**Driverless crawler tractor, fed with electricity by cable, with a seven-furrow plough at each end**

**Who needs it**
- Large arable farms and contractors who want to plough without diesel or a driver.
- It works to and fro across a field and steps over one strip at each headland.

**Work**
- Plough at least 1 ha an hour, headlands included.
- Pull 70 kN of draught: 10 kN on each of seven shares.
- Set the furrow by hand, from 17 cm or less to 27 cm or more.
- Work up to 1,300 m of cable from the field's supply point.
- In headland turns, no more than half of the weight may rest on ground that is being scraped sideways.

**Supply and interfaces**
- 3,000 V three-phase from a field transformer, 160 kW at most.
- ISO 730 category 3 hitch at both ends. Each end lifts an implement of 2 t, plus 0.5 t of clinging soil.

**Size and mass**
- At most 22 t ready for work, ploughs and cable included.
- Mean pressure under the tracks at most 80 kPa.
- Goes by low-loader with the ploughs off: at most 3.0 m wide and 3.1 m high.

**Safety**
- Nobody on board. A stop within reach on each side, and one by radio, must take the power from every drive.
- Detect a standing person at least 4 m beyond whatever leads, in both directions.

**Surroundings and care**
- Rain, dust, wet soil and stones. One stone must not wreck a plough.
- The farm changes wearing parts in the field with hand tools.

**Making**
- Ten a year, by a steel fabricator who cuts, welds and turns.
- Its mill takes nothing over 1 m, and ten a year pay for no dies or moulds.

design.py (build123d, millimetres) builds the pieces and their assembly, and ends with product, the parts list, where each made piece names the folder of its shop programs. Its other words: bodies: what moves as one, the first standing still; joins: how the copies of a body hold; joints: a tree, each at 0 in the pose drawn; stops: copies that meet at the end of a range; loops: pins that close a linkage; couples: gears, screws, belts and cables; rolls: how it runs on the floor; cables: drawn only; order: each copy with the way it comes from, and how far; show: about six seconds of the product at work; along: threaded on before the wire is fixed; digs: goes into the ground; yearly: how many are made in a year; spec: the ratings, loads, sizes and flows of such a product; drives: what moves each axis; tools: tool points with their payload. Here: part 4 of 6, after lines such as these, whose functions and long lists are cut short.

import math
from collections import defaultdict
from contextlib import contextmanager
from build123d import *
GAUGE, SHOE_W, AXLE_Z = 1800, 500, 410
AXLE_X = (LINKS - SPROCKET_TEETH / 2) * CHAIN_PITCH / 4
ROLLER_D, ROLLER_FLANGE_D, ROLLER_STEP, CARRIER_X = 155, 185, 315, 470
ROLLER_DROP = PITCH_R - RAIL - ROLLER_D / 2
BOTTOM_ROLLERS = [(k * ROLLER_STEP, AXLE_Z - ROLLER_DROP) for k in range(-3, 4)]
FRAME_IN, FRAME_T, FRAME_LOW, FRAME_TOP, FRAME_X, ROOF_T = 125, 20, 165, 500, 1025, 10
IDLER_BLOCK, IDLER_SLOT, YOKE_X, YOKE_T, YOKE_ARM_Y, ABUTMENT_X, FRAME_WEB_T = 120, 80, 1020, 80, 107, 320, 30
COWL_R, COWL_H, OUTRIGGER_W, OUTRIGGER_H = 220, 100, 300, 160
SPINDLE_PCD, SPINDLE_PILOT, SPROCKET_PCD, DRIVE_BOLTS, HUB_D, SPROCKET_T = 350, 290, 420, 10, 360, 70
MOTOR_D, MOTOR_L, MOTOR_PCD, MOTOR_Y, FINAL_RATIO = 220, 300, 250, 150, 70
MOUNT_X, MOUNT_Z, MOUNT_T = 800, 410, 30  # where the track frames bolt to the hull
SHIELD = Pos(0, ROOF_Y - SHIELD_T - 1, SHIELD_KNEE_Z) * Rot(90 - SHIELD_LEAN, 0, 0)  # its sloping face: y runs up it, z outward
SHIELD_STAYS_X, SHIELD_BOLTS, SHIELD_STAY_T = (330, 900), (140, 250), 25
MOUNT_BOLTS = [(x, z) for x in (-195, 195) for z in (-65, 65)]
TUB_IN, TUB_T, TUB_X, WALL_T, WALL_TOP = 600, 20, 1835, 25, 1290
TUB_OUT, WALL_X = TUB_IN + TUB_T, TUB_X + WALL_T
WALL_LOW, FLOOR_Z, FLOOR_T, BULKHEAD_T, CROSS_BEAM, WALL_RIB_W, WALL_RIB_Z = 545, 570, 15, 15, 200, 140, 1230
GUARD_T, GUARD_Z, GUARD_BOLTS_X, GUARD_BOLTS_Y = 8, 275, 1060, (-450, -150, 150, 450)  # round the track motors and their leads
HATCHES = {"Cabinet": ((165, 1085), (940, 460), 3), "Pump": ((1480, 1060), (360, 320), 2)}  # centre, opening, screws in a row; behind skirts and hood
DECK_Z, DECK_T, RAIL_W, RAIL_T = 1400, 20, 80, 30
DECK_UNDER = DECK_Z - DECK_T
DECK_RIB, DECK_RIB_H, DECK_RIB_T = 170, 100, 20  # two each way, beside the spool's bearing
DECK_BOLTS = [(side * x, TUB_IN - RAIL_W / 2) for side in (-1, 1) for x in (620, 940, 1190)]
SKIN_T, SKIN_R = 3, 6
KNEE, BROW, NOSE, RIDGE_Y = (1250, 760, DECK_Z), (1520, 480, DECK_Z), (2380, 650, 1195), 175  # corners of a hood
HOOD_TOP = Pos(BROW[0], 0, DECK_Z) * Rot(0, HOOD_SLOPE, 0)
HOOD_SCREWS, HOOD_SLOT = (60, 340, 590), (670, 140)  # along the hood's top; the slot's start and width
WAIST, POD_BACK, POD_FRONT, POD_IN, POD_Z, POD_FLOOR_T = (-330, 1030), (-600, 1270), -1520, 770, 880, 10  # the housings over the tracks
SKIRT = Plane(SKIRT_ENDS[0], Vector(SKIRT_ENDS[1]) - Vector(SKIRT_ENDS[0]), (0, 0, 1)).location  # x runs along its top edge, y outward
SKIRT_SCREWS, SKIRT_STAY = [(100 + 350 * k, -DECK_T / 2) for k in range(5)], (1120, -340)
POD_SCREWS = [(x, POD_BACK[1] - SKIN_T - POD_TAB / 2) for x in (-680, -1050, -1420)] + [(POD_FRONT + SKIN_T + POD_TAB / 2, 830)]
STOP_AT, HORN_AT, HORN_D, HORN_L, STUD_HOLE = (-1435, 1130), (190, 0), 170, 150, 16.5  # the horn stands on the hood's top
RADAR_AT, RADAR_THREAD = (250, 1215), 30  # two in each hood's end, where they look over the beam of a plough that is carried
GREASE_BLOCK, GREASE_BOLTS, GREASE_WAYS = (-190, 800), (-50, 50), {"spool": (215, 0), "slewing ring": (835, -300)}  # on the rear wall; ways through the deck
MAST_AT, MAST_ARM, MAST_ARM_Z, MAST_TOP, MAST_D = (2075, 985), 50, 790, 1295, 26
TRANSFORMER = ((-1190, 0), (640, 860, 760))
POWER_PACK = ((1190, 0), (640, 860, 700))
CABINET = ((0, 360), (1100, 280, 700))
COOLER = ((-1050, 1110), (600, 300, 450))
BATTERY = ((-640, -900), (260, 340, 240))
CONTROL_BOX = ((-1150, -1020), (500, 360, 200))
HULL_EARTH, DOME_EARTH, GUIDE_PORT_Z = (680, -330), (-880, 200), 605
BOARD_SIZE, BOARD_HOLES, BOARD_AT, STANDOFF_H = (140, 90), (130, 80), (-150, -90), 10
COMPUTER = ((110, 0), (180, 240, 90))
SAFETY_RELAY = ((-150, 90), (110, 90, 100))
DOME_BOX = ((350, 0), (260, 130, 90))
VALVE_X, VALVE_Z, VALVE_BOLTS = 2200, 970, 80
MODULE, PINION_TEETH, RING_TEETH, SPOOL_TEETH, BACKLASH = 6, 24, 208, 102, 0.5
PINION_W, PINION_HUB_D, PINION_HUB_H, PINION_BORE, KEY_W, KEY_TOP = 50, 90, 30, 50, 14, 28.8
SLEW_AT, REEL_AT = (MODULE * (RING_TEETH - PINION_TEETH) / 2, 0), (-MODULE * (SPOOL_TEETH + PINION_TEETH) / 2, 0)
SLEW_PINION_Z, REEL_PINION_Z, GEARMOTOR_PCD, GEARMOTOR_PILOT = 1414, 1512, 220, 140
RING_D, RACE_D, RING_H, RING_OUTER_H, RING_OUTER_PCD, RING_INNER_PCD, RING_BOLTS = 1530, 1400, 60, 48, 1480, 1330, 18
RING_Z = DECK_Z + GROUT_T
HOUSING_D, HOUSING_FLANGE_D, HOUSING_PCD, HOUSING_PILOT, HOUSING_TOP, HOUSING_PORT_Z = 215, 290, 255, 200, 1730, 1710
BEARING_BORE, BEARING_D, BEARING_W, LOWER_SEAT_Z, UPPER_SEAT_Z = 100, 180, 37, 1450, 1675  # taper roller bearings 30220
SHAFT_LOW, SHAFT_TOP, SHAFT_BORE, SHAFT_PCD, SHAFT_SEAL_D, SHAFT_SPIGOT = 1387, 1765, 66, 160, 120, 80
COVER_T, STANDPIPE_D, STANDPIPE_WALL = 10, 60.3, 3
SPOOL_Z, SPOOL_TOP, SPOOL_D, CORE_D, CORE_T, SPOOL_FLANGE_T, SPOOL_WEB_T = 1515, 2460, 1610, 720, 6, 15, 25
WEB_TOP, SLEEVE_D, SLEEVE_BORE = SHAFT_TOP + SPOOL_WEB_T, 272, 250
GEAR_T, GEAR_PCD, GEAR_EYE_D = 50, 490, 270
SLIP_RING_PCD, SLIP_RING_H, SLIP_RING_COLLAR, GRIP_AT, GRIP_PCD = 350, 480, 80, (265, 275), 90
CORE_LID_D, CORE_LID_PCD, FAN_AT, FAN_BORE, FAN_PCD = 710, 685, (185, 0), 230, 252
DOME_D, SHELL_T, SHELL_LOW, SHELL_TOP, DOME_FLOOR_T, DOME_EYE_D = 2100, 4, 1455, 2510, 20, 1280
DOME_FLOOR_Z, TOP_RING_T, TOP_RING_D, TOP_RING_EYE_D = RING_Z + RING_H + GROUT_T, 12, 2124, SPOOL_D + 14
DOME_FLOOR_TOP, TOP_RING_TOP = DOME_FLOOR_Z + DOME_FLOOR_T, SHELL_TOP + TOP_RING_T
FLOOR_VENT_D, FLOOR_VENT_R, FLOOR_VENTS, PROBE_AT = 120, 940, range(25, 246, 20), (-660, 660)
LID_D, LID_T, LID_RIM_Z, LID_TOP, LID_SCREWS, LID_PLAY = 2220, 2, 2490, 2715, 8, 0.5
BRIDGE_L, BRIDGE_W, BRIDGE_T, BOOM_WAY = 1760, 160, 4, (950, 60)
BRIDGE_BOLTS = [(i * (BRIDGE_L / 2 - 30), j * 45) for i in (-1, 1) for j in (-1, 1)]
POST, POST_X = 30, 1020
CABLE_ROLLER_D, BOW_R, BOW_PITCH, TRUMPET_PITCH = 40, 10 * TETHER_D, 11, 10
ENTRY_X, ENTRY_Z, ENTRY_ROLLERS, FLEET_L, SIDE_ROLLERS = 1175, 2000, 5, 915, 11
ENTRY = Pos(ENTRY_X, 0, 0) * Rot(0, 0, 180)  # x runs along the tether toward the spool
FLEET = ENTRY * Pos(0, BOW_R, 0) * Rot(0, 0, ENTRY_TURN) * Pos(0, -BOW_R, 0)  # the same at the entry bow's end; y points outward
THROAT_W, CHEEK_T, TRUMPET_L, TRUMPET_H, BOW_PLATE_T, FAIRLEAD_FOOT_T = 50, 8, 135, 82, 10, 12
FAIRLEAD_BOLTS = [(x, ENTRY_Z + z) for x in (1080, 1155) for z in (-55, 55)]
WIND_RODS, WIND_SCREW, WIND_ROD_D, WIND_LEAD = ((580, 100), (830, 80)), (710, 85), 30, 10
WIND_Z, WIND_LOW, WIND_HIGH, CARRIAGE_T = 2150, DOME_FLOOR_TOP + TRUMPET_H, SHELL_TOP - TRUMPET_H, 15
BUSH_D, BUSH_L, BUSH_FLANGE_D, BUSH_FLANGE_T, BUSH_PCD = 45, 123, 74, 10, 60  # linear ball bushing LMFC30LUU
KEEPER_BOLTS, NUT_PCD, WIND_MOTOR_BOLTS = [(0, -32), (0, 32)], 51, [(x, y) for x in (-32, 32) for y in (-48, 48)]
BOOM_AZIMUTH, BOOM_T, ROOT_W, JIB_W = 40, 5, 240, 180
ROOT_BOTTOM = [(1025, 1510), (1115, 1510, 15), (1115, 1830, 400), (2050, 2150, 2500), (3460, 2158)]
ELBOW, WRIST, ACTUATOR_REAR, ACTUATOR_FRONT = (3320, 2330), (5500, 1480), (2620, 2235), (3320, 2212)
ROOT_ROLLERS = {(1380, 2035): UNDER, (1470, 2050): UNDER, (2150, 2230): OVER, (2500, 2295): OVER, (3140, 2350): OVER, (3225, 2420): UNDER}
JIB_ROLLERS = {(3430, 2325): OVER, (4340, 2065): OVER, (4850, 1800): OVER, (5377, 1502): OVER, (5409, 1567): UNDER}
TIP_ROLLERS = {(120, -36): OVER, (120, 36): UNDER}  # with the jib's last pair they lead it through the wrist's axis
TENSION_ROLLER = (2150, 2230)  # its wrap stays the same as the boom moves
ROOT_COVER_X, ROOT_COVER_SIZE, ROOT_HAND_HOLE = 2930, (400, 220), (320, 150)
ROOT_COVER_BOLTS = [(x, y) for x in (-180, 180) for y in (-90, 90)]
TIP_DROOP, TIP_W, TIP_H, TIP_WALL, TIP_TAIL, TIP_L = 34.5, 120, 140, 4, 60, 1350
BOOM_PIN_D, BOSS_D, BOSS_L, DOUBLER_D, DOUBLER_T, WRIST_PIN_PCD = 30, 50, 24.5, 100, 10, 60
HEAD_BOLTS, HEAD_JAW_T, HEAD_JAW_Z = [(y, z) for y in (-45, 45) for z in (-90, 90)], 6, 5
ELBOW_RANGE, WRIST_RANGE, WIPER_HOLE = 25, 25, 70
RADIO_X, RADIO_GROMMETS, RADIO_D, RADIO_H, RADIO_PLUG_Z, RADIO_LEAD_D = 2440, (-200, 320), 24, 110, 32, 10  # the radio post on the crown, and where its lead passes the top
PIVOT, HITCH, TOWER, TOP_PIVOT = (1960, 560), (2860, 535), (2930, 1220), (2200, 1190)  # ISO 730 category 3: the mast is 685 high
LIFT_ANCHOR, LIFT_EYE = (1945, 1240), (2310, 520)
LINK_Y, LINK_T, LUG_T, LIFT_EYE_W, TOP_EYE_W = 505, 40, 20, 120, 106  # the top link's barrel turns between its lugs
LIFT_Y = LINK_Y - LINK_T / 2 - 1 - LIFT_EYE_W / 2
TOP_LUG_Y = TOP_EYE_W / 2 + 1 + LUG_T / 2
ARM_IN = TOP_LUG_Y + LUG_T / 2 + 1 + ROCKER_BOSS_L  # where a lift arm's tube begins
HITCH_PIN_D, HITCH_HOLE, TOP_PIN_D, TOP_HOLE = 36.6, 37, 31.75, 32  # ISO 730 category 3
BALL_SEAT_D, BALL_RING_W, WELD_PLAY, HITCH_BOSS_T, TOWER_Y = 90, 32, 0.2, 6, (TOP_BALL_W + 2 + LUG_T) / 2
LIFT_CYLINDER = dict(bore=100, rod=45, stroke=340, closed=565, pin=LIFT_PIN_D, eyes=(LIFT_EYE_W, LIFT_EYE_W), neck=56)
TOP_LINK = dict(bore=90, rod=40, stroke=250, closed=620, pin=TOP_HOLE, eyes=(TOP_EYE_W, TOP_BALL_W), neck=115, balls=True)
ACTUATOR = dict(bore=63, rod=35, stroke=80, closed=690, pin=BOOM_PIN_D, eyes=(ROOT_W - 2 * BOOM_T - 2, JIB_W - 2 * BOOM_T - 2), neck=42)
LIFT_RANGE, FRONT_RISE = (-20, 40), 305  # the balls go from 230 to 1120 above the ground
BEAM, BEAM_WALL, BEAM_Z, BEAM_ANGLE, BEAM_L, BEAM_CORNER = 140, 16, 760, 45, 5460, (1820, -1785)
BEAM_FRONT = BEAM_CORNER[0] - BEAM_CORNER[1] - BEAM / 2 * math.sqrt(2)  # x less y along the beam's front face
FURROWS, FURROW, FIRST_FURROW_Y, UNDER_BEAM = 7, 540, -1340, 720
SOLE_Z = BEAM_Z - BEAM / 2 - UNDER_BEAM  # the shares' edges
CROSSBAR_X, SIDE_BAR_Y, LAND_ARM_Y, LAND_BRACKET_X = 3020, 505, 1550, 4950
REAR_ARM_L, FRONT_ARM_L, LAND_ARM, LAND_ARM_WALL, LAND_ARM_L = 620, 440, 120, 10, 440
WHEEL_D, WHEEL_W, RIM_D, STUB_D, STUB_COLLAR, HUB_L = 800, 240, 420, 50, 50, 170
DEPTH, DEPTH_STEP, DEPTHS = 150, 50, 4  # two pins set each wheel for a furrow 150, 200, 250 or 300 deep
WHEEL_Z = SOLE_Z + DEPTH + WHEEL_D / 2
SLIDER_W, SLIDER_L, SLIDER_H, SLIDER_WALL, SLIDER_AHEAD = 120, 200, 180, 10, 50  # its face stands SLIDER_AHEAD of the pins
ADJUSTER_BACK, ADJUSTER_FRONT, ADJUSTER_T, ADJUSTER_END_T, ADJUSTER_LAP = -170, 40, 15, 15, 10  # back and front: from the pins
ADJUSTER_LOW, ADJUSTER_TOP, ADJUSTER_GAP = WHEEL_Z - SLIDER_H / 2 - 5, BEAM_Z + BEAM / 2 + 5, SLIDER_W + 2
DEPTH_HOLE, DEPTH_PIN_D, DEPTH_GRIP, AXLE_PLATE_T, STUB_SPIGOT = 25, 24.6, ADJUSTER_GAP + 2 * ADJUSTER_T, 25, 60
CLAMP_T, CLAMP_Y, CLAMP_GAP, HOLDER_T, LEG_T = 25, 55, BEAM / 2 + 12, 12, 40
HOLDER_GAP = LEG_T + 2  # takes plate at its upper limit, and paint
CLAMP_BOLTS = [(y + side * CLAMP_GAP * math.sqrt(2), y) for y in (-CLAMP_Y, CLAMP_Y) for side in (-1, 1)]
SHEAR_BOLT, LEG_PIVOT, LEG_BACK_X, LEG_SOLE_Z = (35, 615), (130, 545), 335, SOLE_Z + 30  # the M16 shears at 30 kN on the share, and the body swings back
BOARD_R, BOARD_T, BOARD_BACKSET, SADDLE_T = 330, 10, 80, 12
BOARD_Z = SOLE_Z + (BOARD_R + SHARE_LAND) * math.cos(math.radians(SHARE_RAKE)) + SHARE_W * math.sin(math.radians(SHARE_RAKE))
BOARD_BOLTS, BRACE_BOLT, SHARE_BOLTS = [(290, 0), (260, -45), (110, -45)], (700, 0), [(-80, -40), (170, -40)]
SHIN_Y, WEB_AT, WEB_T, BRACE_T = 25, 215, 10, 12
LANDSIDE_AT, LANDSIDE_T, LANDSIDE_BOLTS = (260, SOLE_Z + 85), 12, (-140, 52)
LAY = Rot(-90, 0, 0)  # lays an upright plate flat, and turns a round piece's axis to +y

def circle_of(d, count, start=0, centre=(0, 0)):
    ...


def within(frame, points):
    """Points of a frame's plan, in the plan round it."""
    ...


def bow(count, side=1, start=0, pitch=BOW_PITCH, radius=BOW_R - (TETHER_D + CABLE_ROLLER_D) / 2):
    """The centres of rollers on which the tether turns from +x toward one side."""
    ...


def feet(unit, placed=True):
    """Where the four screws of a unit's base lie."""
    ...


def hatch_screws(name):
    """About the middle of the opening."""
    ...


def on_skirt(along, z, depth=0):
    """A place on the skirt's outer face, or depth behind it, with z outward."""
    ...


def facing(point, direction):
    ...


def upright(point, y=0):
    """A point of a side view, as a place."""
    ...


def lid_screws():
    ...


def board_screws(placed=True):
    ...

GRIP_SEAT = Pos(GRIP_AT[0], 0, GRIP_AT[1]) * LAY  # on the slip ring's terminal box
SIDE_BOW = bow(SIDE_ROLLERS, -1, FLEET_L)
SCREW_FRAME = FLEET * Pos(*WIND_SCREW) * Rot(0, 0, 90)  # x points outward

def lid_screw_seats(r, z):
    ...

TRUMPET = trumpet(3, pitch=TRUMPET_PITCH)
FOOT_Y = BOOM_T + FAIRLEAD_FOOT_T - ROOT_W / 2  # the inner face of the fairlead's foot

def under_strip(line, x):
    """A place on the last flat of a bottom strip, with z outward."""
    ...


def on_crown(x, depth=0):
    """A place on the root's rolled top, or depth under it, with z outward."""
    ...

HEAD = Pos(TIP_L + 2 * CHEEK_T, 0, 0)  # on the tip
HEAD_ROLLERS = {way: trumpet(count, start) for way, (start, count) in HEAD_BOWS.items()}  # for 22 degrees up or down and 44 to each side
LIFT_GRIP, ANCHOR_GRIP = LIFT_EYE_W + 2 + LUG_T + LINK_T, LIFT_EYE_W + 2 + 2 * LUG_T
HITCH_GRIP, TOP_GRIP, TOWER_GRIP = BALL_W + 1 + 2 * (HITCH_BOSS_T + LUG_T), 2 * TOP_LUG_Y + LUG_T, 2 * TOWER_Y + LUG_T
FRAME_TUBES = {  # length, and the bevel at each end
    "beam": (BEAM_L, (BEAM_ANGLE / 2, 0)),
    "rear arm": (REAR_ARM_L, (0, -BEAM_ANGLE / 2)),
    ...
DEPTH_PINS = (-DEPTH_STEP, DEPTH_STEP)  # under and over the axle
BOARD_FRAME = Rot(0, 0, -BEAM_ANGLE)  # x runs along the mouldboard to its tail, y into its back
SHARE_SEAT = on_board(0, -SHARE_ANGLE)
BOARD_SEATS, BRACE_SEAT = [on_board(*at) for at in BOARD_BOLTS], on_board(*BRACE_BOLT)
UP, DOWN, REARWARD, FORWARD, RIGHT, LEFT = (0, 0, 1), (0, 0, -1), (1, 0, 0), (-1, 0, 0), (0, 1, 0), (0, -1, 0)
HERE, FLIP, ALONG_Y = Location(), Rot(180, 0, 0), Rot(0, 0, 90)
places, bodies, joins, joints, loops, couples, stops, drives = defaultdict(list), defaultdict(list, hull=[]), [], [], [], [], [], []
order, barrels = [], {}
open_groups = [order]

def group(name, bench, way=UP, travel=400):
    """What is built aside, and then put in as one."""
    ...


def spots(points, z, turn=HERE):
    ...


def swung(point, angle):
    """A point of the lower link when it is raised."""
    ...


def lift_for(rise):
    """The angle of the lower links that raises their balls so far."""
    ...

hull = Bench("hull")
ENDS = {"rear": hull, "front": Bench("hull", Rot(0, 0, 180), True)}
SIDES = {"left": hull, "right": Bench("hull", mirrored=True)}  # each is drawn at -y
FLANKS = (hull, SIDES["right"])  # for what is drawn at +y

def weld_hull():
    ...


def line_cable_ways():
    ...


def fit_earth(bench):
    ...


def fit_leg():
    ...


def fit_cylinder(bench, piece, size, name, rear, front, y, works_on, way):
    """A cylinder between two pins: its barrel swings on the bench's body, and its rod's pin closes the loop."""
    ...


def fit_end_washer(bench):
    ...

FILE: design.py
def fit_lift_arm(arm, end, side):
    with group(arm.body, end, REARWARD, 900):
        torsion = arm.fit("Torsion tube", upright(PIVOT) * Rot(-90 * side, 0, 0))
        arm.fit("Lift lever", Pos(0, side * (LIFT_Y - (ANCHOR_GRIP - LUG_T) / 2), 0), (0, side, 0), weld=torsion)
        link = arm.fit("Lower link", Pos(0, side * LINK_Y, 0), (0, side, 0), weld=torsion)
        seats = [upright(PIVOT, side * y) * Rot(-90 * side * outward, 0, 0) for y, outward in ((LINK_Y + LINK_T / 2, 1), (ARM_IN, -1))]
        bosses = [arm.insert("Rocker boss", seat, weld=wall) for seat, wall in zip(seats, (link, torsion))]
        for seat, boss in zip(seats, bosses):
            arm.insert("Pivot bush", seat * Pos(0, 0, 25), press=boss)
        eye = upright(HITCH, side * LINK_Y) * LAY
        arm.put([arm.copy("Ball socket", eye, weld=link), arm.copy("Hitch ball", eye)], (0, side, 0), 120)


def lift_arms(name):
    """Each has its own cylinder; in float they rise and fall apart, and the plough leans on their balls to follow the ground."""
    return {-1: f"{name} lift", 1: f"{name} right arm"}


def fit_lift(name, end, raised):
    arms = {side: end.at(upright(PIVOT) * Rot(0, -raised, 0) * upright(PIVOT).inverse(), body) for side, body in lift_arms(name).items()}
    for side, arm in arms.items():
        fit_lift_arm(arm, end, side)
    end.fit("Pivot shaft", upright(PIVOT) * LAY, LEFT, 1400)
    pairs = []
    for (side, arm), hand in zip(arms.items(), ("left", "right")):
        fit_end_washer(end.at(upright(PIVOT, side * TUB_OUT) * Rot(-90 * side, 0, 0)))
        end.joint(arm.body, "hinge", "hull", (PIVOT[0], side * LINK_Y, PIVOT[1]), LEFT, [angle - raised for angle in LIFT_RANGE] if side < 0 else None)
        pairs.append(fit_cylinder(end, "Lift cylinder", LIFT_CYLINDER, f"{name} {hand} cylinder", LIFT_ANCHOR, swung(LIFT_EYE, raised), side * LIFT_Y, arm.body, UP))
        end.pin("Anchor pin", upright(LIFT_ANCHOR, side * LIFT_Y), ANCHOR_GRIP, -side)
        arm.pin("Lift pin", upright(LIFT_EYE, side * (LINK_Y + LINK_T / 2 - LIFT_GRIP / 2)), LIFT_GRIP, -side)
    # both cylinders lift in step and the rating is their sum, but one is named; the brake is the valve block's load-holding valve
    drives.append({"joint": arms[-1].body, "by": pairs[0], "rated": 53000, "peak": 60000, "speed": 12, "brake": True})
    valves = end.at(Pos(VALVE_X, 0, VALVE_Z) * ALONG_Y * Rot(90, 0, 0))
    valves.fit("Valve block")
    valves.insert("Bolt M8x25, thread lock", *[Pos(i * TOP_LUG_Y, j * VALVE_BOLTS, 15) for i in (-1, 1) for j in (-1, 1)])


def fit_track(name, side):
    bench = side.at(Pos(0, -GAUGE / 2, 0))
    wheel, rotor, idler = (f"{name} {part}" for part in ("sprocket", "rotor", "idler"))
    drive = bench.at(Pos(-AXLE_X, 0, AXLE_Z) * LAY)
    with group(f"{name} track unit", bench, LEFT, 1200):  # the frame is welded round dummy shafts and painted before the wheels go in
        inner = bench.fit("Frame inner side", Pos(0, FRAME_IN + FRAME_T / 2, 0))
        webs = [bench.fit("Frame web", Pos(x, 0, 0) * ALONG_Y, LEFT, weld=inner) for x in (ABUTMENT_X - FRAME_WEB_T / 2, -ABUTMENT_X, 20 - FRAME_X)]
        outer = bench.fit("Frame outer side", Pos(0, -FRAME_IN - FRAME_T / 2, 0), LEFT, weld=webs)
        beside_outrigger = [MOUNT_Z + k * (OUTRIGGER_H + FRAME_T) / 2 for k in (-1, 1)]
        for z in (beside_outrigger[0], AXLE_Z + (IDLER_SLOT + FRAME_T) / 2):  # the upper one lies under the roof
            bench.fit("Fork rib", Pos(0, -FRAME_IN - FRAME_T, z) * LAY * FLIP, LEFT, weld=outer)
        roof = bench.fit("Frame roof", ALONG_Y, weld=(inner, outer, *webs))
        for x in (1, -1):
            for y, under in ((-1, roof), (1, inner)):
                bench.fit("Carrier ear", Pos(x * CARRIER_X, y * (FRAME_IN + 6), 0), weld=under)
            outrigger = bench.fit("Outrigger", Pos(x * MOUNT_X, FRAME_IN + FRAME_T, MOUNT_Z) * ALONG_Y, RIGHT, weld=inner)
            for z in beside_outrigger * (x > 0):
                bench.fit("Fork rib", Pos(0, FRAME_IN + FRAME_T, z) * LAY, RIGHT, weld=(inner, outrigger))
            bench.fit("Mount flange", Pos(x * MOUNT_X, GAUGE / 2 - TUB_OUT - MOUNT_T / 2, MOUNT_Z), RIGHT, weld=outrigger)
        for x in SHIELD_STAYS_X:
            bench.fit("Guard stay", Pos(x, 0, 0) * ALONG_Y, weld=roof)
        bench.fit("Drive cowl", Pos(-AXLE_X, FRAME_IN + FRAME_T + COWL_H / 2, AXLE_Z), FORWARD, weld=(inner, outrigger))
        bench.fit("Track adjuster", Pos(ABUTMENT_X, 0, AXLE_Z) * Rot(0, 90, 0), REARWARD, 1300)
        with group(idler, bench, REARWARD, 700):
            hub = bench.at(Pos(AXLE_X, 0, AXLE_Z) * LAY)
            hub.put([hub.copy("Idler axle"), idler_wheel := hub.copy("Idler wheel", body=idler)])
            bench.fit("Idler yoke", Pos(0, 0, AXLE_Z), FORWARD)
            bench.insert("Bolt M16x150", *[facing((AXLE_X + IDLER_BLOCK / 2, y, AXLE_Z), REARWARD) for y in (-YOKE_ARM_Y, YOKE_ARM_Y)], travel=300)
        carriers = [(x, AXLE_Z + ROLLER_DROP) for x in (-CARRIER_X, CARRIER_X)]
        for k, centre in enumerate(BOTTOM_ROLLERS + carriers, 1):
            seat, body = upright(centre) * LAY, f"{name} roller {k}"
            bench.put([bench.copy("Track roller shaft", seat), bench.copy("Track roller shell", seat, body)], UP if centre in carriers else DOWN)
            bench.joint(body, "hinge", "hull", (centre[0], 0, centre[1]), RIGHT)
        for centres, wall in ((BOTTOM_ROLLERS, FRAME_T), (carriers, 12)):
            bench.insert("Bolt M24x45, thread lock", *[upright(centre, y * (FRAME_IN + wall)) * Rot(-90 * y, 0, 0) for y in (-1, 1) for centre in centres], travel=70)
        drive.put([drive.copy("Final drive spindle"), drum := drive.copy("Final drive hub", body=wheel), sun := drive.copy("Final drive sun shaft", body=rotor)], DOWN, 500)
        drive.insert("Bolt M20x50, thread lock", *spots(circle_of(SPINDLE_PCD, DRIVE_BOLTS), FRAME_IN + FRAME_T))
        sprocket = drive.fit("Sprocket", way=DOWN, body=wheel)
        drive.at(body=wheel).insert("Bolt M20x60", *spots(circle_of(SPROCKET_PCD, DRIVE_BOLTS), 5, FLIP))
        motor = drive.at(Pos(0, 0, MOTOR_Y))
        motor.put(pair := [motor.copy("Track motor stator"), motor.copy("Track motor rotor", body=rotor)])  # its spline slides into the sun shaft
        motor.insert("Cap screw M12x35", *spots(circle_of(MOTOR_PCD, 4, 45), 15), travel=400)
        motor.fit("Track brake", Pos(0, 0, MOTOR_L))
        motor.insert("Bolt M8x25, thread lock", *spots(circle_of(180, 3), MOTOR_L + 12))
    side.insert("Bolt M24x45, thread lock", *[facing((end * MOUNT_X + x, -TUB_IN, MOUNT_Z + z), RIGHT) for end in (-1, 1) for x, z in MOUNT_BOLTS])
    order.append({"put": [track := bench.copy("Track", Pos(0, 0, AXLE_Z))], "in_place": "wound"})
    bench.put([hull.copy(f"{name.capitalize()} track guard", Pos(*bench.point(0, 0, 0)))], LEFT, 200)
    bench.insert("Bolt M12x25, thread lock", *[SHIELD * Pos(x, up, 0) for x in SHIELD_STAYS_X for up in SHIELD_BOLTS], travel=40)
    for body, x in ((wheel, -AXLE_X), (rotor, -AXLE_X), (idler, AXLE_X)):  # the idler's axle can also slide back against the recoil spring
        hull.joint(body, "hinge", "hull", bench.point(x, 0, AXLE_Z), LEFT)
    couples.append({"follows": rotor, "drive": wheel, "ratio": -FINAL_RATIO, "between": [sun, drum], "unit": True})
    couples.append({"follows": idler, "drive": wheel, "between": [idler_wheel, sprocket], "belt": track})
    drives.append({"joint": wheel, "by": pair, "rated": 15000, "peak": 30000, "speed": 248, "brake": True})


def fit_guard_and_grease_block():
    front = ENDS["front"]
    front.fit("Motor guard", way=DOWN, travel=270)
    front.insert("Bolt M12x25, thread lock", *spots([(TUB_X + WALL_T / 2, y) for y in GUARD_BOLTS_Y], WALL_LOW - GUARD_T, FLIP))
    front.insert("Bolt M12x20, thread lock", *spots([(GUARD_BOLTS_X, y) for y in GUARD_BOLTS_Y], FLOOR_Z - FLOOR_T - GUARD_T, FLIP))
    block = hull.at(Pos(WALL_X, *GREASE_BLOCK) * ALONG_Y * Rot(90, 0, 0))
    block.fit("Grease block")
    block.insert("Bolt M6x35, thread lock", *[Pos(x, 0, 25) for x in GREASE_BOLTS])


def fit_unit(bench, piece, unit, z, screw, way=UP):
    bench.fit(piece, Pos(*unit[0], z), way, 900)
    bench.insert(screw, *spots(feet(unit), z + 6))

def fit_electrics():
    fit_earth(hull.at(Pos(*HULL_EARTH, FLOOR_Z) * Rot(0, 0, 180)))
    fit_unit(hull, "Transformer", TRANSFORMER, FLOOR_Z, "Bolt M12x20, thread lock")
    fit_unit(hull, "Power pack", POWER_PACK, FLOOR_Z, "Bolt M12x20, thread lock")
    fit_unit(hull, "Drive cabinet", CABINET, FLOOR_Z, "Bolt M12x20, thread lock")
    fit_unit(SIDES["right"], "Switchgear cabinet", CABINET, FLOOR_Z, "Bolt M12x20, thread lock")
    fit_unit(hull, "Cooler", COOLER, POD_Z, "Bolt M8x16, thread lock", [(0, -70, 0), (0, 0, 900)])
    fit_unit(hull, "Battery", BATTERY, POD_Z, "Bolt M8x16, thread lock")
    fit_unit(hull, "Control box", CONTROL_BOX, POD_Z, "Bolt M8x16, thread lock")
    box = hull.at(Pos(*CONTROL_BOX[0], POD_Z + 12))
    for piece, unit in (("Navigation computer", COMPUTER), ("Safety controller", SAFETY_RELAY)):
        box.fit(piece, Pos(*unit[0]))
        box.insert("Bolt M6x12, nylon patch", *spots(feet(unit)[::3], 6))
    box.insert("Board spacer", *spots(board_screws(), 0))
    box.fit("Interface board", Pos(*BOARD_AT, STANDOFF_H))
    box.insert("Cap screw M3x20", *spots(board_screws(), STANDOFF_H + 1.6))
    box.fit("Control box lid", Pos(0, 0, CONTROL_BOX[1][2] - 12))
    box.insert("Bolt M6x12, nylon patch", *spots(lid_screws(), CONTROL_BOX[1][2] - 8))


def fit_gear_motor(name, piece, at, pinion):
    body = f"{name} pinion"
    seat = hull.at(Pos(*at, DECK_UNDER))
    seat.put(pair := [seat.copy(f"{piece} case"), seat.copy(f"{piece} shaft", pinion[1], body)], DOWN)
    seat.insert("Cap screw M12x35", *spots(circle_of(GEARMOTOR_PCD, 4, 45), -18, FLIP))
    keyed = hull.at(Pos(*at, pinion[0]) * pinion[1] * pinion[2], body)
    hull.put([gear := keyed.copy("Pinion")])
    keyed.insert("Set screw, thread lock", facing((KEY_TOP + 15.9, 0, PINION_W + PINION_HUB_H / 2), REARWARD), travel=40)
    hull.joint(body, "hinge", "hull", (*at, DECK_Z), UP)
    return pair, gear


def fit_deck():
    spool, dome = hull.at(body="spool"), hull.at(Rot(0, 0, BOOM_AZIMUTH), "dome")
    with group("deck", hull, UP, 900):
        deck = hull.fit("Deck", Pos(0, 0, DECK_Z))
        ribs = [hull.fit("Long deck rib", Pos(0, y, DECK_UNDER), DOWN, weld=deck) for y in (-DECK_RIB, DECK_RIB)]
        for x in (-DECK_RIB, DECK_RIB):
            hull.fit("Cross deck rib", Pos(x, 0, DECK_UNDER) * ALONG_Y, DOWN, weld=(deck, *ribs))
        hull.insert("Lead grommet", *spots(GREASE_WAYS.values(), DECK_Z), snap=deck)
        for end in ENDS.values():
            end.fit("Hood seal", Pos(BROW[0] - 3, 0, DECK_Z), REARWARD, glue=deck)
        with group("spool bearing", hull):
            upper, lower = Pos(0, 0, UPPER_SEAT_Z), Pos(0, 0, LOWER_SEAT_Z) * FLIP
            housing = hull.fit("Bearing housing")
            hull.insert("Spool bearing cup", upper, lower, press=housing)
            with group("spool shaft", hull, UP, 600):  # the upper cone goes on warm
                shaft = spool.fit("Spool shaft")
                hull.fit("Shaft seal", Pos(0, 0, HOUSING_TOP - 13), DOWN, press=housing)
                spool.fit("Spool bearing cone", upper, DOWN, press=shaft)
            spool.insert("Spool bearing cone", lower)
            spool.fit("Lock nut", Pos(0, 0, LOWER_SEAT_Z - BEARING_W), DOWN)
            hull.insert("Grease elbow", Pos(HOUSING_D / 2, 0, HOUSING_PORT_Z) * Rot(0, 90, 0))
        hull.insert("Bolt M16x45, thread lock", *spots(circle_of(HOUSING_PCD, 6, 30), DECK_Z + 25))
        with group("standpipe", hull, DOWN, 650):
            hull.fit("Standpipe", weld=hull.fit("Bearing cover", Pos(0, 0, DECK_UNDER)))
        hull.insert("Bolt M12x25, thread lock", *spots(circle_of(HOUSING_PCD, 6), DECK_UNDER - COVER_T, FLIP))
        slew_mesh = BOOM_AZIMUTH * RING_TEETH / PINION_TEETH
        slew_motor, slew_pinion = fit_gear_motor("slew", "Slew gear motor", SLEW_AT, (SLEW_PINION_Z, Rot(0, 0, slew_mesh), HERE))
        reel_motor, reel_pinion = fit_gear_motor("spool", "Spool gear motor", REEL_AT, (REEL_PINION_Z, Rot(0, 0, 180 / PINION_TEETH), FLIP))
        open_groups[-1].append({"put": [hull.copy("Deck grout", Pos(0, 0, DECK_Z), glue="Deck-1")], "in_place": "poured"})
        hull.put([hull.copy("Slewing ring outer", Pos(0, 0, RING_Z)), ring := dome.copy("Slewing ring inner", Pos(0, 0, RING_Z))])
        hull.insert("Bolt M16x70", *spots(circle_of(RING_OUTER_PCD, RING_BOLTS), RING_Z + RING_OUTER_H))
    hull.insert("Bolt M20x50, thread lock", *[Pos(x, side * y, DECK_Z) for x, y in DECK_BOLTS for side in (-1, 1)])
    order.append({"put": [dome.copy("Floor grout", Pos(0, 0, RING_Z + RING_H), glue="Dome floor-1")], "in_place": "poured"})
    hull.joint("dome", "hinge", "hull", (0, 0, DECK_Z), UP, (-90 - BOOM_AZIMUTH, 270 - BOOM_AZIMUTH))
    hull.joint("spool", "hinge", "hull", (0, 0, SPOOL_Z), UP)
    couples.append({"follows": "slew pinion", "drive": "dome", "ratio": RING_TEETH / PINION_TEETH, "between": [slew_pinion, ring]})
    couples.append({"follows": "spool pinion", "drive": "spool", "ratio": -SPOOL_TEETH / PINION_TEETH, "between": [reel_pinion, "Spool gear-1"]})
    drives.append({"joint": "dome", "by": slew_motor, "rated": 8000, "peak": 16000, "speed": 12, "brake": True})
    drives.append({"joint": "spool", "by": reel_motor, "rated": 1600, "peak": 3000, "speed": 220, "brake": True})
    return dome, spool


def fit_trumpet(bench, welded_to):
    """Its outer cheek is welded on; the inner one is screwed to the rollers' axles."""
    seats = [upright(centre) * LAY for centre in TRUMPET]
    cheek = bench.fit("Trumpet cheek", Pos(0, (THROAT_W + CHEEK_T) / 2, 0), LEFT, weld=welded_to)
    for seat in seats:
        bench.roller("Throat roller", seat, LEFT, 120)
    bench.fit("Trumpet cheek", Pos(0, -(THROAT_W + CHEEK_T) / 2, 0), LEFT)
    bench.axle_screws(seats, THROAT_W, (CHEEK_T, CHEEK_T))
    return cheek


def fit_fairlead(dome):
    with group("fairlead", dome, FORWARD, 600):
        foot = dome.fit("Fairlead foot", Pos(0, FOOT_Y - FAIRLEAD_FOOT_T / 2, 0))
        plates = [dome.fit("Bow plate", Pos(0, 0, ENTRY_Z + side * (THROAT_W + BOW_PLATE_T) / 2), RIGHT, weld=foot) for side in (-1, 1)]
        fit_trumpet(dome.at(FLEET * Pos(0, 0, ENTRY_Z)), plates)
        seats = spots(within(ENTRY, bow(ENTRY_ROLLERS)), ENTRY_Z)
        for seat in seats:
            dome.roller("Throat roller", seat, seat.position - (ENTRY * Pos(0, BOW_R, ENTRY_Z)).position, 250)
        dome.axle_screws(seats, THROAT_W, (BOW_PLATE_T, BOW_PLATE_T))
    dome.insert("Bolt M12x20, thread lock", *[upright(at, -ROOT_W / 2) * LAY * FLIP for at in FAIRLEAD_BOLTS])


def fit_level_wind(dome, floor, ring):
    post, screw_foot = dome.at(FLEET), dome.at(SCREW_FRAME * Pos(0, 0, DOME_FLOOR_Z))
    carriage = post.at(Pos(0, 0, WIND_Z - BUSH_FLANGE_T / 2), "level-wind")
    screw_foot.put([screw_foot.copy("Screw bearing outer", press=floor), inner := screw_foot.copy("Screw bearing inner", body="wind screw")])
    screw_foot.fit("Bearing keeper", way=DOWN)
    screw_foot.insert("Bolt M6x16, thread lock", *spots(KEEPER_BOLTS, -6, FLIP))
    with group("carriage", post, LEFT, 600):
        cheek = fit_trumpet(carriage.at(Pos(FLEET_L, 0, BUSH_FLANGE_T / 2) * Rot(0, 180, 0)), carriage.fit("Carriage plate"))
        carriage.insert("Carriage bush", *spots(WIND_RODS, 0))
        nut = carriage.fit("Ball nut", Pos(*WIND_SCREW))
        carriage.insert("Cap screw M6x25", *spots(circle_of(NUT_PCD, 4, 45, WIND_SCREW), 12), *spots([at for rod in WIND_RODS for at in circle_of(BUSH_PCD, 4, 45, rod)], BUSH_FLANGE_T))
    post.insert("Guide rod", *spots(WIND_RODS, DOME_FLOOR_TOP), travel=1100)
    post.insert("Bolt M12x35, thread lock", *spots(WIND_RODS, DOME_FLOOR_Z, FLIP))
    screw = screw_foot.fit("Ball screw", HERE, UP, 1100, "wind screw", press=inner)
    seats = spots(SIDE_BOW, (DOME_FLOOR_TOP + SHELL_TOP) / 2)
    for seat, (x, y) in zip(seats, SIDE_BOW):
        post.roller("Side roller", seat, [(FLEET_L - x, -BOW_R - y, 0), (0, 0, 1100)])
    post.axle_screws(seats, SHELL_TOP - DOME_FLOOR_TOP, (DOME_FLOOR_T, TOP_RING_T))
    post.joint("level-wind", "slide", "dome", (*WIND_RODS[0], WIND_Z), UP, (WIND_LOW - WIND_Z, WIND_HIGH - WIND_Z))
    post.joint("wind screw", "hinge", "dome", (*WIND_SCREW, DOME_FLOOR_TOP), UP)
    couples.append({"follows": "wind screw", "drive": "level-wind", "ratio": -360 / WIND_LEAD, "between": [screw, nut], "unit": True})
    stops.extend({"joint": "level-wind", "at": z - WIND_Z, "between": [cheek, plate]} for z, plate in ((WIND_LOW, floor), (WIND_HIGH, ring)))


def fit_wind_motor(dome):
    top = dome.at(SCREW_FRAME * Pos(0, 0, TOP_RING_TOP))
    top.put(pair := [top.copy("Level-wind motor case"), top.copy("Level-wind motor sleeve", body="wind screw")])  # it slides on, and the key drives it
    top.insert("Bolt M6x16, thread lock", *spots(WIND_MOTOR_BOLTS, 6))
    drives.append({"joint": "level-wind", "by": pair, "rated": 2000, "peak": 5000, "speed": 25, "brake": True})


def weld_box(bench, name, width, left_side=None):
    bottom = bench.fit(f"{name} bottom")
    sides = [bench.fit(piece, Pos(0, side * (width - BOOM_T) / 2, 0), (0, side, 0), weld=bottom) for side, piece in ((-1, left_side or f"{name} side"), (1, f"{name} side"))]
    return sides, bench.fit(f"{name} top", weld=sides)


def on_both_sides(centre, half_width):
    """Places on a hinge's axis, with z outward."""
    return [centre * Pos(0, side * half_width, 0) * Rot(-90 * side, 0, 0) for side in (-1, 1)]


def fit_spool(spool):
    with group("spool", spool, UP, 1200):
        sleeve = spool.fit("Spool sleeve")
        flange = spool.fit("Spool lower flange", Pos(0, 0, SPOOL_Z), weld=sleeve)
        core = spool.fit("Spool core", weld=flange)
        spool.fit("Spool web", Pos(0, 0, SHAFT_TOP), travel=800, weld=(core, sleeve))
        spool.fit("Spool baffle", weld=spool.fit("Spool upper flange", Pos(0, 0, SPOOL_TOP), weld=core))
        spool.fit("Spool gear", Pos(0, 0, SPOOL_Z), DOWN)
        spool.insert("Bolt M16x70", *spots(circle_of(GEAR_PCD, 8), SPOOL_Z - GEAR_T, FLIP))
    spool.insert("Bolt M16x45, thread lock", *spots(circle_of(SHAFT_PCD, 6), WEB_TOP))
    web = spool.at(Pos(0, 0, WEB_TOP))
    with group("slip ring", web, UP, 800):
        web.put([web.copy("Slip ring case"), web.copy("Slip ring stack", body="hull")])
        web.insert("Tether grip", GRIP_SEAT)
        web.insert("Bolt M8x20, thread lock", *[GRIP_SEAT * spot for spot in spots(circle_of(GRIP_PCD, 2, 90), 6)], travel=30)
    web.insert("Bolt M12x30, thread lock", *spots(circle_of(SLIP_RING_PCD, 4, 22.5), 10), travel=40)
    hull.fit("Set screw, thread lock", facing((0, STANDPIPE_D / 2 + 16, WEB_TOP + 50), RIGHT), [(0, 190, 0), (0, 0, 900)])
    order.append({"put": [spool.copy("Wound cable")], "in_place": "wound"})
    lid = spool.at(Pos(0, 0, SPOOL_TOP + CORE_T))
    with group("core lid", lid):
        lid.fit("Core lid")
        lid.fit("Spool fan", Pos(*FAN_AT), DOWN)
        lid.insert("Bolt M6x12, nylon patch", *spots(circle_of(FAN_PCD, 4, 45, FAN_AT), SKIN_T))
    lid.insert("Bolt M6x12, nylon patch", *spots(circle_of(CORE_LID_PCD, 4, 45), SKIN_T))


def fit_bridge(dome, ring):
    top = dome.at(Pos(0, 0, TOP_RING_TOP))
    bridge = top.fit("Cable bridge")
    top.insert("Bolt M8x16, thread lock", *spots(BRIDGE_BOLTS, BRIDGE_T))
    fit_unit(top, "Dome box", DOME_BOX, BRIDGE_T, "Bolt M6x12, nylon patch")
    top.insert("Bridge cable bush", Pos(0, 0, BRIDGE_T), snap=bridge)
    top.insert("Dome cable bush", Pos(*BOOM_WAY), snap=ring)
    top.fit("Air probe", Pos(*PROBE_AT))
    fit_earth(top.at(Pos(*DOME_EARTH)))


def fit_dome(dome, spool):
    with group("dome", dome, UP, 500):
        floor = dome.fit("Dome floor", Pos(0, 0, DOME_FLOOR_Z))
        shell = dome.fit("Dome shell", travel=1100, weld=floor)
        ring = dome.fit("Top ring", Pos(0, 0, SHELL_TOP), weld=shell)
        with group("boom root", dome, REARWARD):
            sides, top = weld_box(dome, "Root", ROOT_W, "Fairlead side")
            for seat, plate in zip(on_both_sides(upright(ELBOW), ROOT_W / 2), sides):
                dome.insert("Elbow doubler", seat, weld=plate)
        joins.extend([plate, shell, "weld"] for plate in sides)
        for y, plate in zip((-1, 1), sides):
            dome.fit("Boom post", Pos(POST_X, y * (ROOT_W + POST) / 2, DOME_FLOOR_TOP), FORWARD, weld=(plate, floor, ring))
        dome.insert("Radio post", on_crown(RADIO_X))
        dome.insert("Thin nut", on_crown(RADIO_X, BOOM_T + 0.02) * FLIP, travel=30)
        dome.insert("Boom grommet", *[on_crown(RADIO_X + x) for x in RADIO_GROMMETS], snap=top)
        inner, outer = (sorted(at for at in ROOT_ROLLERS if (at[0] < TENSION_ROLLER[0]) == near) for near in (True, False))
        for centre in reversed(inner):
            dome.roller("Root roller", upright(centre) * LAY, [(-1000, 0, 0), (0, 0, 700)])
        for centre in outer:
            dome.roller("Tension roller" if centre == TENSION_ROLLER else "Root roller", upright(centre) * LAY, REARWARD, 1400)
        dome.axle_screws([upright(centre) * LAY for centre in ROOT_ROLLERS], ROOT_W - 2 * BOOM_T, (BOOM_T, BOOM_T))
        fit_fairlead(dome)
        fit_level_wind(dome, floor, ring)
    dome.insert("Bolt M16x45, thread lock", *spots(circle_of(RING_INNER_PCD, RING_BOLTS), DOME_FLOOR_TOP))
    fit_spool(spool)
    fit_wind_motor(dome)
    fit_bridge(dome, ring)


def fit_bosses(bench, centre, half_width, walls):
    seats = on_both_sides(centre, half_width)
    for seat, boss in [(seat, bench.insert("Hinge boss", seat, weld=wall)) for seat, wall in zip(seats, walls)]:
        bench.insert("Hinge bush", seat * Pos(0, 0, 2), press=boss)


def fit_head(head):
    gap = JIB_W - 2 * BOOM_T
    with group("head", head, REARWARD):
        base = head.fit("Head base", Pos(-CHEEK_T / 2, 0, 0) * ALONG_Y)
        cheeks = [head.fit("Head cheek", Pos(0, side * (ROOT_W - BOOM_T) / 2, 0), REARWARD, weld=base) for side in (-1, 1)]
        for side in (-1, 1):
            head.fit("Head jaw", Pos(0, 0, HEAD_JAW_Z + side * (gap + HEAD_JAW_T) / 2), REARWARD, weld=cheeks)
        head.fit("Tether wiper", Rot(0, 90, 0), REARWARD, snap=base)
        level, standing = [upright(centre) * LAY for centre in HEAD_ROLLERS["upright"]], spots(HEAD_ROLLERS["sideways"], HEAD_JAW_Z)
        for seat in level:
            head.roller("Root roller", seat, UP if seat.position.Z > 0 else DOWN)
        for seat in standing:
            head.roller("Jib roller", seat, REARWARD)
        head.axle_screws(level, ROOT_W - 2 * BOOM_T, (BOOM_T, BOOM_T))
        head.axle_screws(standing, gap, (HEAD_JAW_T, HEAD_JAW_T))
    head.insert("Bolt M8x16, thread lock", *[facing((-2 * CHEEK_T, y, z), FORWARD) for y, z in HEAD_BOLTS], travel=30)


def fit_boom(dome):
    jib = dome.at(body="elbow")
    tip = dome.at(upright(WRIST) * Rot(0, TIP_DROOP, 0), "wrist")
    with group("jib", dome, REARWARD, 1100):
        sides, _ = weld_box(jib, "Jib", JIB_W)
        rests = [tip.fit("Wrist stop", Rot(0, -angle, 0) * Pos(x, 0, -TIP_H / 2 - 10), DOWN, body="elbow", weld=sides) for angle, x in ((0, 75), (WRIST_RANGE, -TIP_TAIL))]
        for seat, plate in zip(on_both_sides(upright(WRIST), JIB_W / 2), sides):
            jib.insert("Wrist doubler", seat, weld=plate)
        fit_bosses(jib, upright(ELBOW), JIB_W / 2, sides)
        seats = [upright(centre) * LAY for centre in JIB_ROLLERS]
        for seat, way in zip(seats, ([(-400, 0, 0)], [(510, 0, -265), (1000, 0, -480)], *[[(1000, 0, -480)]] * 3)):
            jib.roller("Jib roller", seat, way)
        jib.axle_screws(seats, JIB_W - 2 * BOOM_T, (BOOM_T, BOOM_T))
        pair = fit_cylinder(dome, "Elbow actuator", ACTUATOR, "actuator", ACTUATOR_REAR, ACTUATOR_FRONT, 0, "elbow", FORWARD)
        jib.pin("Jib pin", upright(ACTUATOR_FRONT), JIB_W)
    dome.pin("Elbow pin", upright(ELBOW), ROOT_W + 2 * DOUBLER_T)
    dome.pin("Root pin", upright(ACTUATOR_REAR), ROOT_W)
    cover = dome.at(under_strip(ROOT_BOTTOM, ROOT_COVER_X))
    cover.fit("Root cover")
    cover.insert("Bolt M6x12, nylon patch", *spots(ROOT_COVER_BOLTS, SKIN_T))
    with group("boom tip", tip, REARWARD):
        pipe = tip.fit("Tip tube")
        tip.fit("Tip flange", Pos(TIP_L + CHEEK_T / 2, 0, 0) * ALONG_Y, REARWARD, weld=pipe)
        fit_bosses(tip, HERE, TIP_W / 2, (pipe, pipe))
        seats = [upright(centre) * LAY for centre in TIP_ROLLERS]
        for seat in seats:
            tip.roller("Tip roller", seat, FORWARD)
        tip.axle_screws(seats, TIP_W - 2 * TIP_WALL, (TIP_WALL, TIP_WALL))
        fit_head(tip.at(HEAD))
    for seat in on_both_sides(upright(WRIST), JIB_W / 2 + DOUBLER_T):
        jib.insert("Wrist pin", seat)
        jib.insert("Bolt M8x16, thread lock", *[seat * spot for spot in spots(circle_of(WRIST_PIN_PCD, 4, 45), 8)])
    for name, on, (x, z), travel in (("elbow", "dome", ELBOW, ELBOW_RANGE), ("wrist", "elbow", WRIST, WRIST_RANGE)):
        dome.joint(name, "hinge", on, (x, 0, z), LEFT, (0, travel))
    stops.extend({"joint": "wrist", "at": at, "between": [pipe, rest]} for at, rest in zip((0, WRIST_RANGE), rests))
    drives.append({"joint": "elbow", "by": pair, "rated": 4200, "peak": 4200, "speed": 3, "brake": True})  # the brake is its holding valve


def fit_covers(dome):
    for flank in FLANKS:
        for name, (centre, _, _) in HATCHES.items():
            hatch = flank.at(upright(centre, TUB_OUT + SKIN_T / 2))
            hatch.fit(f"{name} hatch", way=RIGHT, travel=100)
            hatch.insert("Bolt M8x16, thread lock", *[upright(at, SKIN_T / 2) * LAY for at in hatch_screws(name)], travel=40)
    lid = dome.at(Pos(0, 0, LID_TOP) * FLIP)
    with group("lid", dome):
        lid.fit("Dome lid")
        dome.fit("Radio antenna", Pos(0, 0, LID_TOP + LID_T))
        lid.fit("Thin nut")
    lid.insert("Bolt M6x16, thread lock", *lid_screw_seats(LID_D / 2, LID_TOP - SHELL_TOP - TOP_RING_T / 2))
    for flank, skirt in zip(FLANKS, ("Right skirt", "Left skirt")):
        flank.put([hull.copy(skirt)], tuple(Plane(SKIRT).y_dir))
        flank.insert("Bolt M8x16, thread lock", *[on_skirt(*at) for at in (*SKIRT_SCREWS, SKIRT_STAY)])
        with group(f"housing lid {len(places['Housing lid']) + 1}", flank, [(0, 0, 50), (0, 700, 0)]):
            flank.fit("Housing lid", Pos(0, 0, DECK_Z - SKIN_T / 2) * LAY)
            flank.fit("Stop button", Pos(*STOP_AT, DECK_Z))
            flank.fit("Stop button nut", Pos(*STOP_AT, DECK_Z - SKIN_T), DOWN)
        flank.insert("Bolt M8x12, thread lock", *spots(POD_SCREWS, DECK_Z))
        flank.fit("Satellite antenna", Pos(*MAST_AT, MAST_TOP))
    for name, end in ENDS.items():
        with group(f"{name} hood", end, [(0, 0, 330), (900, 0, 900)]):
            hood, horn = end.fit("Hood"), end.at(HOOD_TOP * Pos(*HORN_AT))
            for turn in (ALONG_Y, ALONG_Y.inverse()):
                end.fit("Hood end", Pos(NOSE[0] - SKIN_T, 0, 0) * turn, REARWARD, weld=hood)
            for side in (-1, 1):
                radar = end.at(facing((NOSE[0] - SKIN_T / 2, side * RADAR_AT[0], RADAR_AT[1]), REARWARD))
                radar.fit("Radar", travel=60)
                radar.fit("Radar nut", Pos(0, 0, -SKIN_T), DOWN, 60)
            if end is hull:
                horn.fit("Horn", travel=60)
                horn.fit("Thin nut", Pos(0, 0, -SKIN_T) * FLIP, DOWN, 60)
            else:  # one hood serves both ends
                horn.fit("Blanking plug", travel=60, snap=hood)
        end.insert("Bolt M8x20, thread lock", *[HOOD_TOP * Pos(along, side * TOP_LUG_Y, 0) for along in HOOD_SCREWS for side in (-1, 1)])


def fit_plough_body(bench, name, hand):
    under = BEAM_Z - BEAM / 2
    board = bench.at(BOARD_FRAME)
    with group(name, bench, DOWN, 300):
        with group(f"{name} leg", bench):
            leg = bench.fit("Plough leg")
            frog = board.fit(f"{hand}rog", way=LEFT, weld=leg)
            board.fit("Frog web", Pos(WEB_AT, 0, 0) * ALONG_Y, REARWARD, weld=(leg, frog))
            bench.fit("Brace", Pos(0, 0, BOARD_Z) * LAY, REARWARD, weld=leg)
        board.fit("Front mouldboard" if bench.mirrored else "Mouldboard", way=LEFT)
        board.fit("Front share" if bench.mirrored else "Share", SHARE_SEAT, LEFT)
        seats = [*BOARD_SEATS, BRACE_SEAT, *[SHARE_SEAT * Pos(x, y, 0) for x, y in SHARE_BOLTS]]
        board.insert("Plough bolt M12x40", *seats)
        board.insert("Nut M12", *[seat * Pos(0, 0, -BOARD_T - SADDLE_T) * FLIP for seat in seats], travel=25)
        side = upright(LANDSIDE_AT, LEG_T / 2 + LANDSIDE_T) * LAY
        bench.fit("Landside", side, RIGHT)
        bench.insert("Plough bolt M12x70", *[side * Pos(x, 0, 0) for x in LANDSIDE_BOLTS])
        bench.insert("Nut M12", *[side * Pos(x, 0, -LANDSIDE_T - LEG_T) * FLIP for x in LANDSIDE_BOLTS], travel=25)
        with group(f"{name} holder", bench):
            plate = bench.fit("Clamp plate", Pos(0, 0, under - CLAMP_T / 2) * LAY)
            for side in (-1, 1):
                bench.fit("Holder cheek", Pos(0, side * (HOLDER_GAP + HOLDER_T) / 2, 0), DOWN, weld=plate)
        for at, bolt, nut in ((LEG_PIVOT, "Bolt M20x100", "Nut M20"), (SHEAR_BOLT, "Shear bolt M16x90", "Nut M16")):
            bench.insert(bolt, upright(at, -HOLDER_GAP / 2 - HOLDER_T) * LAY * FLIP)
            bench.insert(nut, upright(at, HOLDER_GAP / 2 + HOLDER_T) * LAY)
    bench.fit("Clamp plate", Pos(0, 0, under + BEAM + CLAMP_T / 2) * LAY)
    bench.insert("Bolt M20x220", *spots(CLAMP_BOLTS, under + BEAM + CLAMP_T), travel=250)  # tightened to 60 kN each
    for side, pair in ((-1, CLAMP_BOLTS[:2]), (1, CLAMP_BOLTS[2:])):
        bench.put([bench.copy("Nut M20", spot) for spot in spots(pair, under - CLAMP_T, FLIP)], [(0, 0, -32), (0, side * 35, 0), (0, 0, -100)])


def weld_adjuster(bench, tube_, by_its_back):
    """Stands on the end of a tube of the frame, by its back or by a cheek."""
    with group(f"adjuster {len(places['Adjuster back']) + 1}", bench, RIGHT if by_its_back else FORWARD):
        back = bench.fit("Adjuster back", Pos(0, ADJUSTER_BACK + ADJUSTER_T / 2, 0))
        cheeks = [bench.fit("Adjuster cheek", Pos(side * (ADJUSTER_GAP + ADJUSTER_T) / 2, 0, 0) * ALONG_Y, (side, 0, 0), weld=back) for side in (-1, 1)]
        for z, way in ((ADJUSTER_LOW - ADJUSTER_END_T / 2, DOWN), (ADJUSTER_TOP + ADJUSTER_END_T / 2, UP)):
            bench.fit("Adjuster end", Pos(0, (ADJUSTER_BACK + ADJUSTER_FRONT) / 2, z), way, weld=(back, *cheeks))
        bench.pin_stop("Depth pin stop", Pos(0, 0, WHEEL_Z + (DEPTHS - 1) * DEPTH_STEP / 2) * ALONG_Y, DEPTH_PIN_D, DEPTH_GRIP, cheeks[1])
    joins.append([back if by_its_back else cheeks[1], tube_, "weld"])


def fit_gauge_wheel(bench, name, on_an_arm):
    """The stub axle stands on the slider's face, or on the side of a low arm that reaches out from it."""
    face = Pos(0, SLIDER_AHEAD, WHEEL_Z) * LAY * Rot(0, 0, -90)  # z is outward, and x up
    arm_seat = Pos(0, SLIDER_AHEAD, WHEEL_Z) * ALONG_Y
    axle = bench.at((arm_seat * Pos(LAND_ARM_L - SLIDER_H / 2, -LAND_ARM / 2, 0) * LAY * FLIP if on_an_arm else face) * Pos(0, 0, AXLE_PLATE_T))
    with group(name, bench, RIGHT, 300):
        under = bench.fit("Wheel slider", face * Pos(0, 0, -SLIDER_L / 2))
        if on_an_arm:
            under = bench.fit("Land wheel arm", arm_seat, RIGHT, weld=under)
            bench.insert("Arm cap", arm_seat * Pos(LAND_ARM_L, 0, 0) * Rot(0, 90, 0), weld=under)
        axle.fit("Stub axle", weld=axle.fit("Axle plate", weld=under))
    for z in DEPTH_PINS:
        bench.linched_pin("Depth pin", Pos(0, 0, WHEEL_Z + z) * ALONG_Y, DEPTH_PIN_D, DEPTH_GRIP)
    middle = Pos(0, 0, STUB_COLLAR + HUB_L / 2 + 0.25)
    axle.put([axle.copy("Wheel rim", middle, name), axle.copy("Tyre", middle, name)], travel=250)
    fit_end_washer(axle.at(Pos(0, 0, STUB_COLLAR + HUB_L + 0.5)))
    axle.joint(name, "hinge", bench.body, (0, 0, STUB_COLLAR), UP)


def fit_plough(name, end, raised, arm_length):
    hitch = swung(HITCH, raised)
    shift = (hitch[0] - HITCH[0], hitch[1] - HITCH[1])
    bench = end.at(upright(shift), f"{name} plough")
    bar = lambda x, y, heading: Pos(x, y, BEAM_Z) * Rot(0, 0, heading) * LAY
    cap = lambda place, x: place * Pos(x, 0, 0) * Rot(0, 90, 0)
    furrow_side = bench.at(Pos(BEAM_CORNER[0] - arm_length - DEPTH_GRIP / 2, BEAM_CORNER[1] - BEAM / 2 - 5 - ADJUSTER_BACK, 0))
    land_side = bench.at(Pos(LAND_BRACKET_X + ADJUSTER_BACK, LAND_ARM_Y, 0) * ALONG_Y)
    with group(bench.body, end, REARWARD, 1500):
        beam = bench.fit("Plough beam", bar(*BEAM_CORNER, BEAM_ANGLE))
        bench.insert("Tube cap", cap(bar(*BEAM_CORNER, BEAM_ANGLE), BEAM_L), weld=beam)
        arm = bench.fit(f"{name.capitalize()} wheel arm", bar(BEAM_CORNER[0] - arm_length, BEAM_CORNER[1], 0), FORWARD, weld=beam)
        crossbar = bench.fit("Crossbar", seat := bar(CROSSBAR_X, CROSSBAR_X - BEAM_FRONT, 90), weld=beam)
        bench.insert("Tube cap", cap(seat, FRAME_TUBES["crossbar"][0]), weld=crossbar)
        bench.fit("Side bar", bar(CROSSBAR_X + BEAM / 2, SIDE_BAR_Y, 0), weld=(beam, crossbar))
        bracket = bench.fit("Land wheel bracket", bar(LAND_BRACKET_X, LAND_ARM_Y, 0), weld=beam)
        weld_adjuster(furrow_side, arm, by_its_back=False)
        weld_adjuster(land_side, bracket, by_its_back=True)
        for side in (-1, 1):
            tower = bench.fit("Tower plate", Pos(0, side * TOWER_Y, 0), weld=(crossbar, beam))
            if side < 0:
                bench.pin_stop("Pin stop", upright(TOWER), TOP_PIN_D, TOWER_GRIP, tower)
            for y in (-1, 1):
                lug = bench.fit("Hitch lug", Pos(0, side * LINK_Y + y * (HITCH_GRIP - LUG_T) / 2, 0), FORWARD, weld=(crossbar, beam) if side == y == -1 else crossbar)
                bench.fit("Hitch boss", upright(HITCH, side * LINK_Y + y * (HITCH_GRIP / 2 - LUG_T)) * Rot(90 * y, 0, 0), FORWARD, weld=lug)
                if y == -side:
                    bench.pin_stop("Pin stop", upright(HITCH, side * LINK_Y), HITCH_PIN_D, HITCH_GRIP, lug, y)
        fit_gauge_wheel(furrow_side, f"{name} furrow wheel", on_an_arm=False)
        fit_gauge_wheel(land_side, f"{name} land wheel", on_an_arm=True)
        for k in range(FURROWS):
            y = FIRST_FURROW_Y + k * FURROW
            fit_plough_body(bench.at(Pos(y + BEAM_CORNER[0] - BEAM_CORNER[1], y, 0)), f"{name} body {k + 1}", "Front f" if end.mirrored else "F")
    for side in (-1, 1):
        bench.linched_pin("Hitch pin", upright(HITCH, side * LINK_Y), HITCH_PIN_D, HITCH_GRIP, -side)
    left, right = lift_arms(name).values()
    bench.joint(bench.body, "hinge", left, (HITCH[0], -LINK_Y, HITCH[1]), LEFT)
    loops.append({"between": [right, bench.body], "at": bench.point(HITCH[0], LINK_Y, HITCH[1]), "axis": bench.way(RIGHT)})
    bench.linched_pin("Tower pin", upright(TOWER), TOP_PIN_D, TOWER_GRIP)


def level_tower(raised):
    """Where the top pin of a level plough lies."""
    x, z = swung(HITCH, raised)
    return TOWER[0] + x - HITCH[0], TOWER[1] + z - HITCH[1]


def fit_top_link(name, end, raised):
    pair = fit_cylinder(end, "Top link", TOP_LINK, f"{name} top link", TOP_PIVOT, level_tower(raised), 0, f"{name} plough", REARWARD)
    end.pin("Top pin", upright(TOP_PIVOT), TOP_GRIP)
    drives.append({"joint": f"{name} top link rod", "by": pair, "rated": 81000, "peak": 92000, "speed": 50, "brake": True})  # the brake is its check valves

LIFTS = {"rear": lift_for(-SOLE_Z), "front": lift_for(FRONT_RISE)}
AT_WORK = lift_for(-SOLE_Z - DEPTH)  # it then sinks in until its gauge wheels carry it
weld_hull()
line_cable_ways()
fit_leg()
for end_name, lift in LIFTS.items():
    fit_lift(end_name, ENDS[end_name], lift)
    fit_top_link(end_name, ENDS[end_name], lift)
for side_name, side_bench in SIDES.items():
    fit_track(side_name, side_bench)
fit_guard_and_grease_block()
fit_electrics()
dome_bench, spool_bench = fit_deck()
fit_dome(dome_bench, spool_bench)
fit_boom(dome_bench)
fit_covers(dome_bench)
fit_plough("rear", ENDS["rear"], LIFTS["rear"], REAR_ARM_L)
fit_plough("front", ENDS["front"], LIFTS["front"], FRONT_ARM_L)
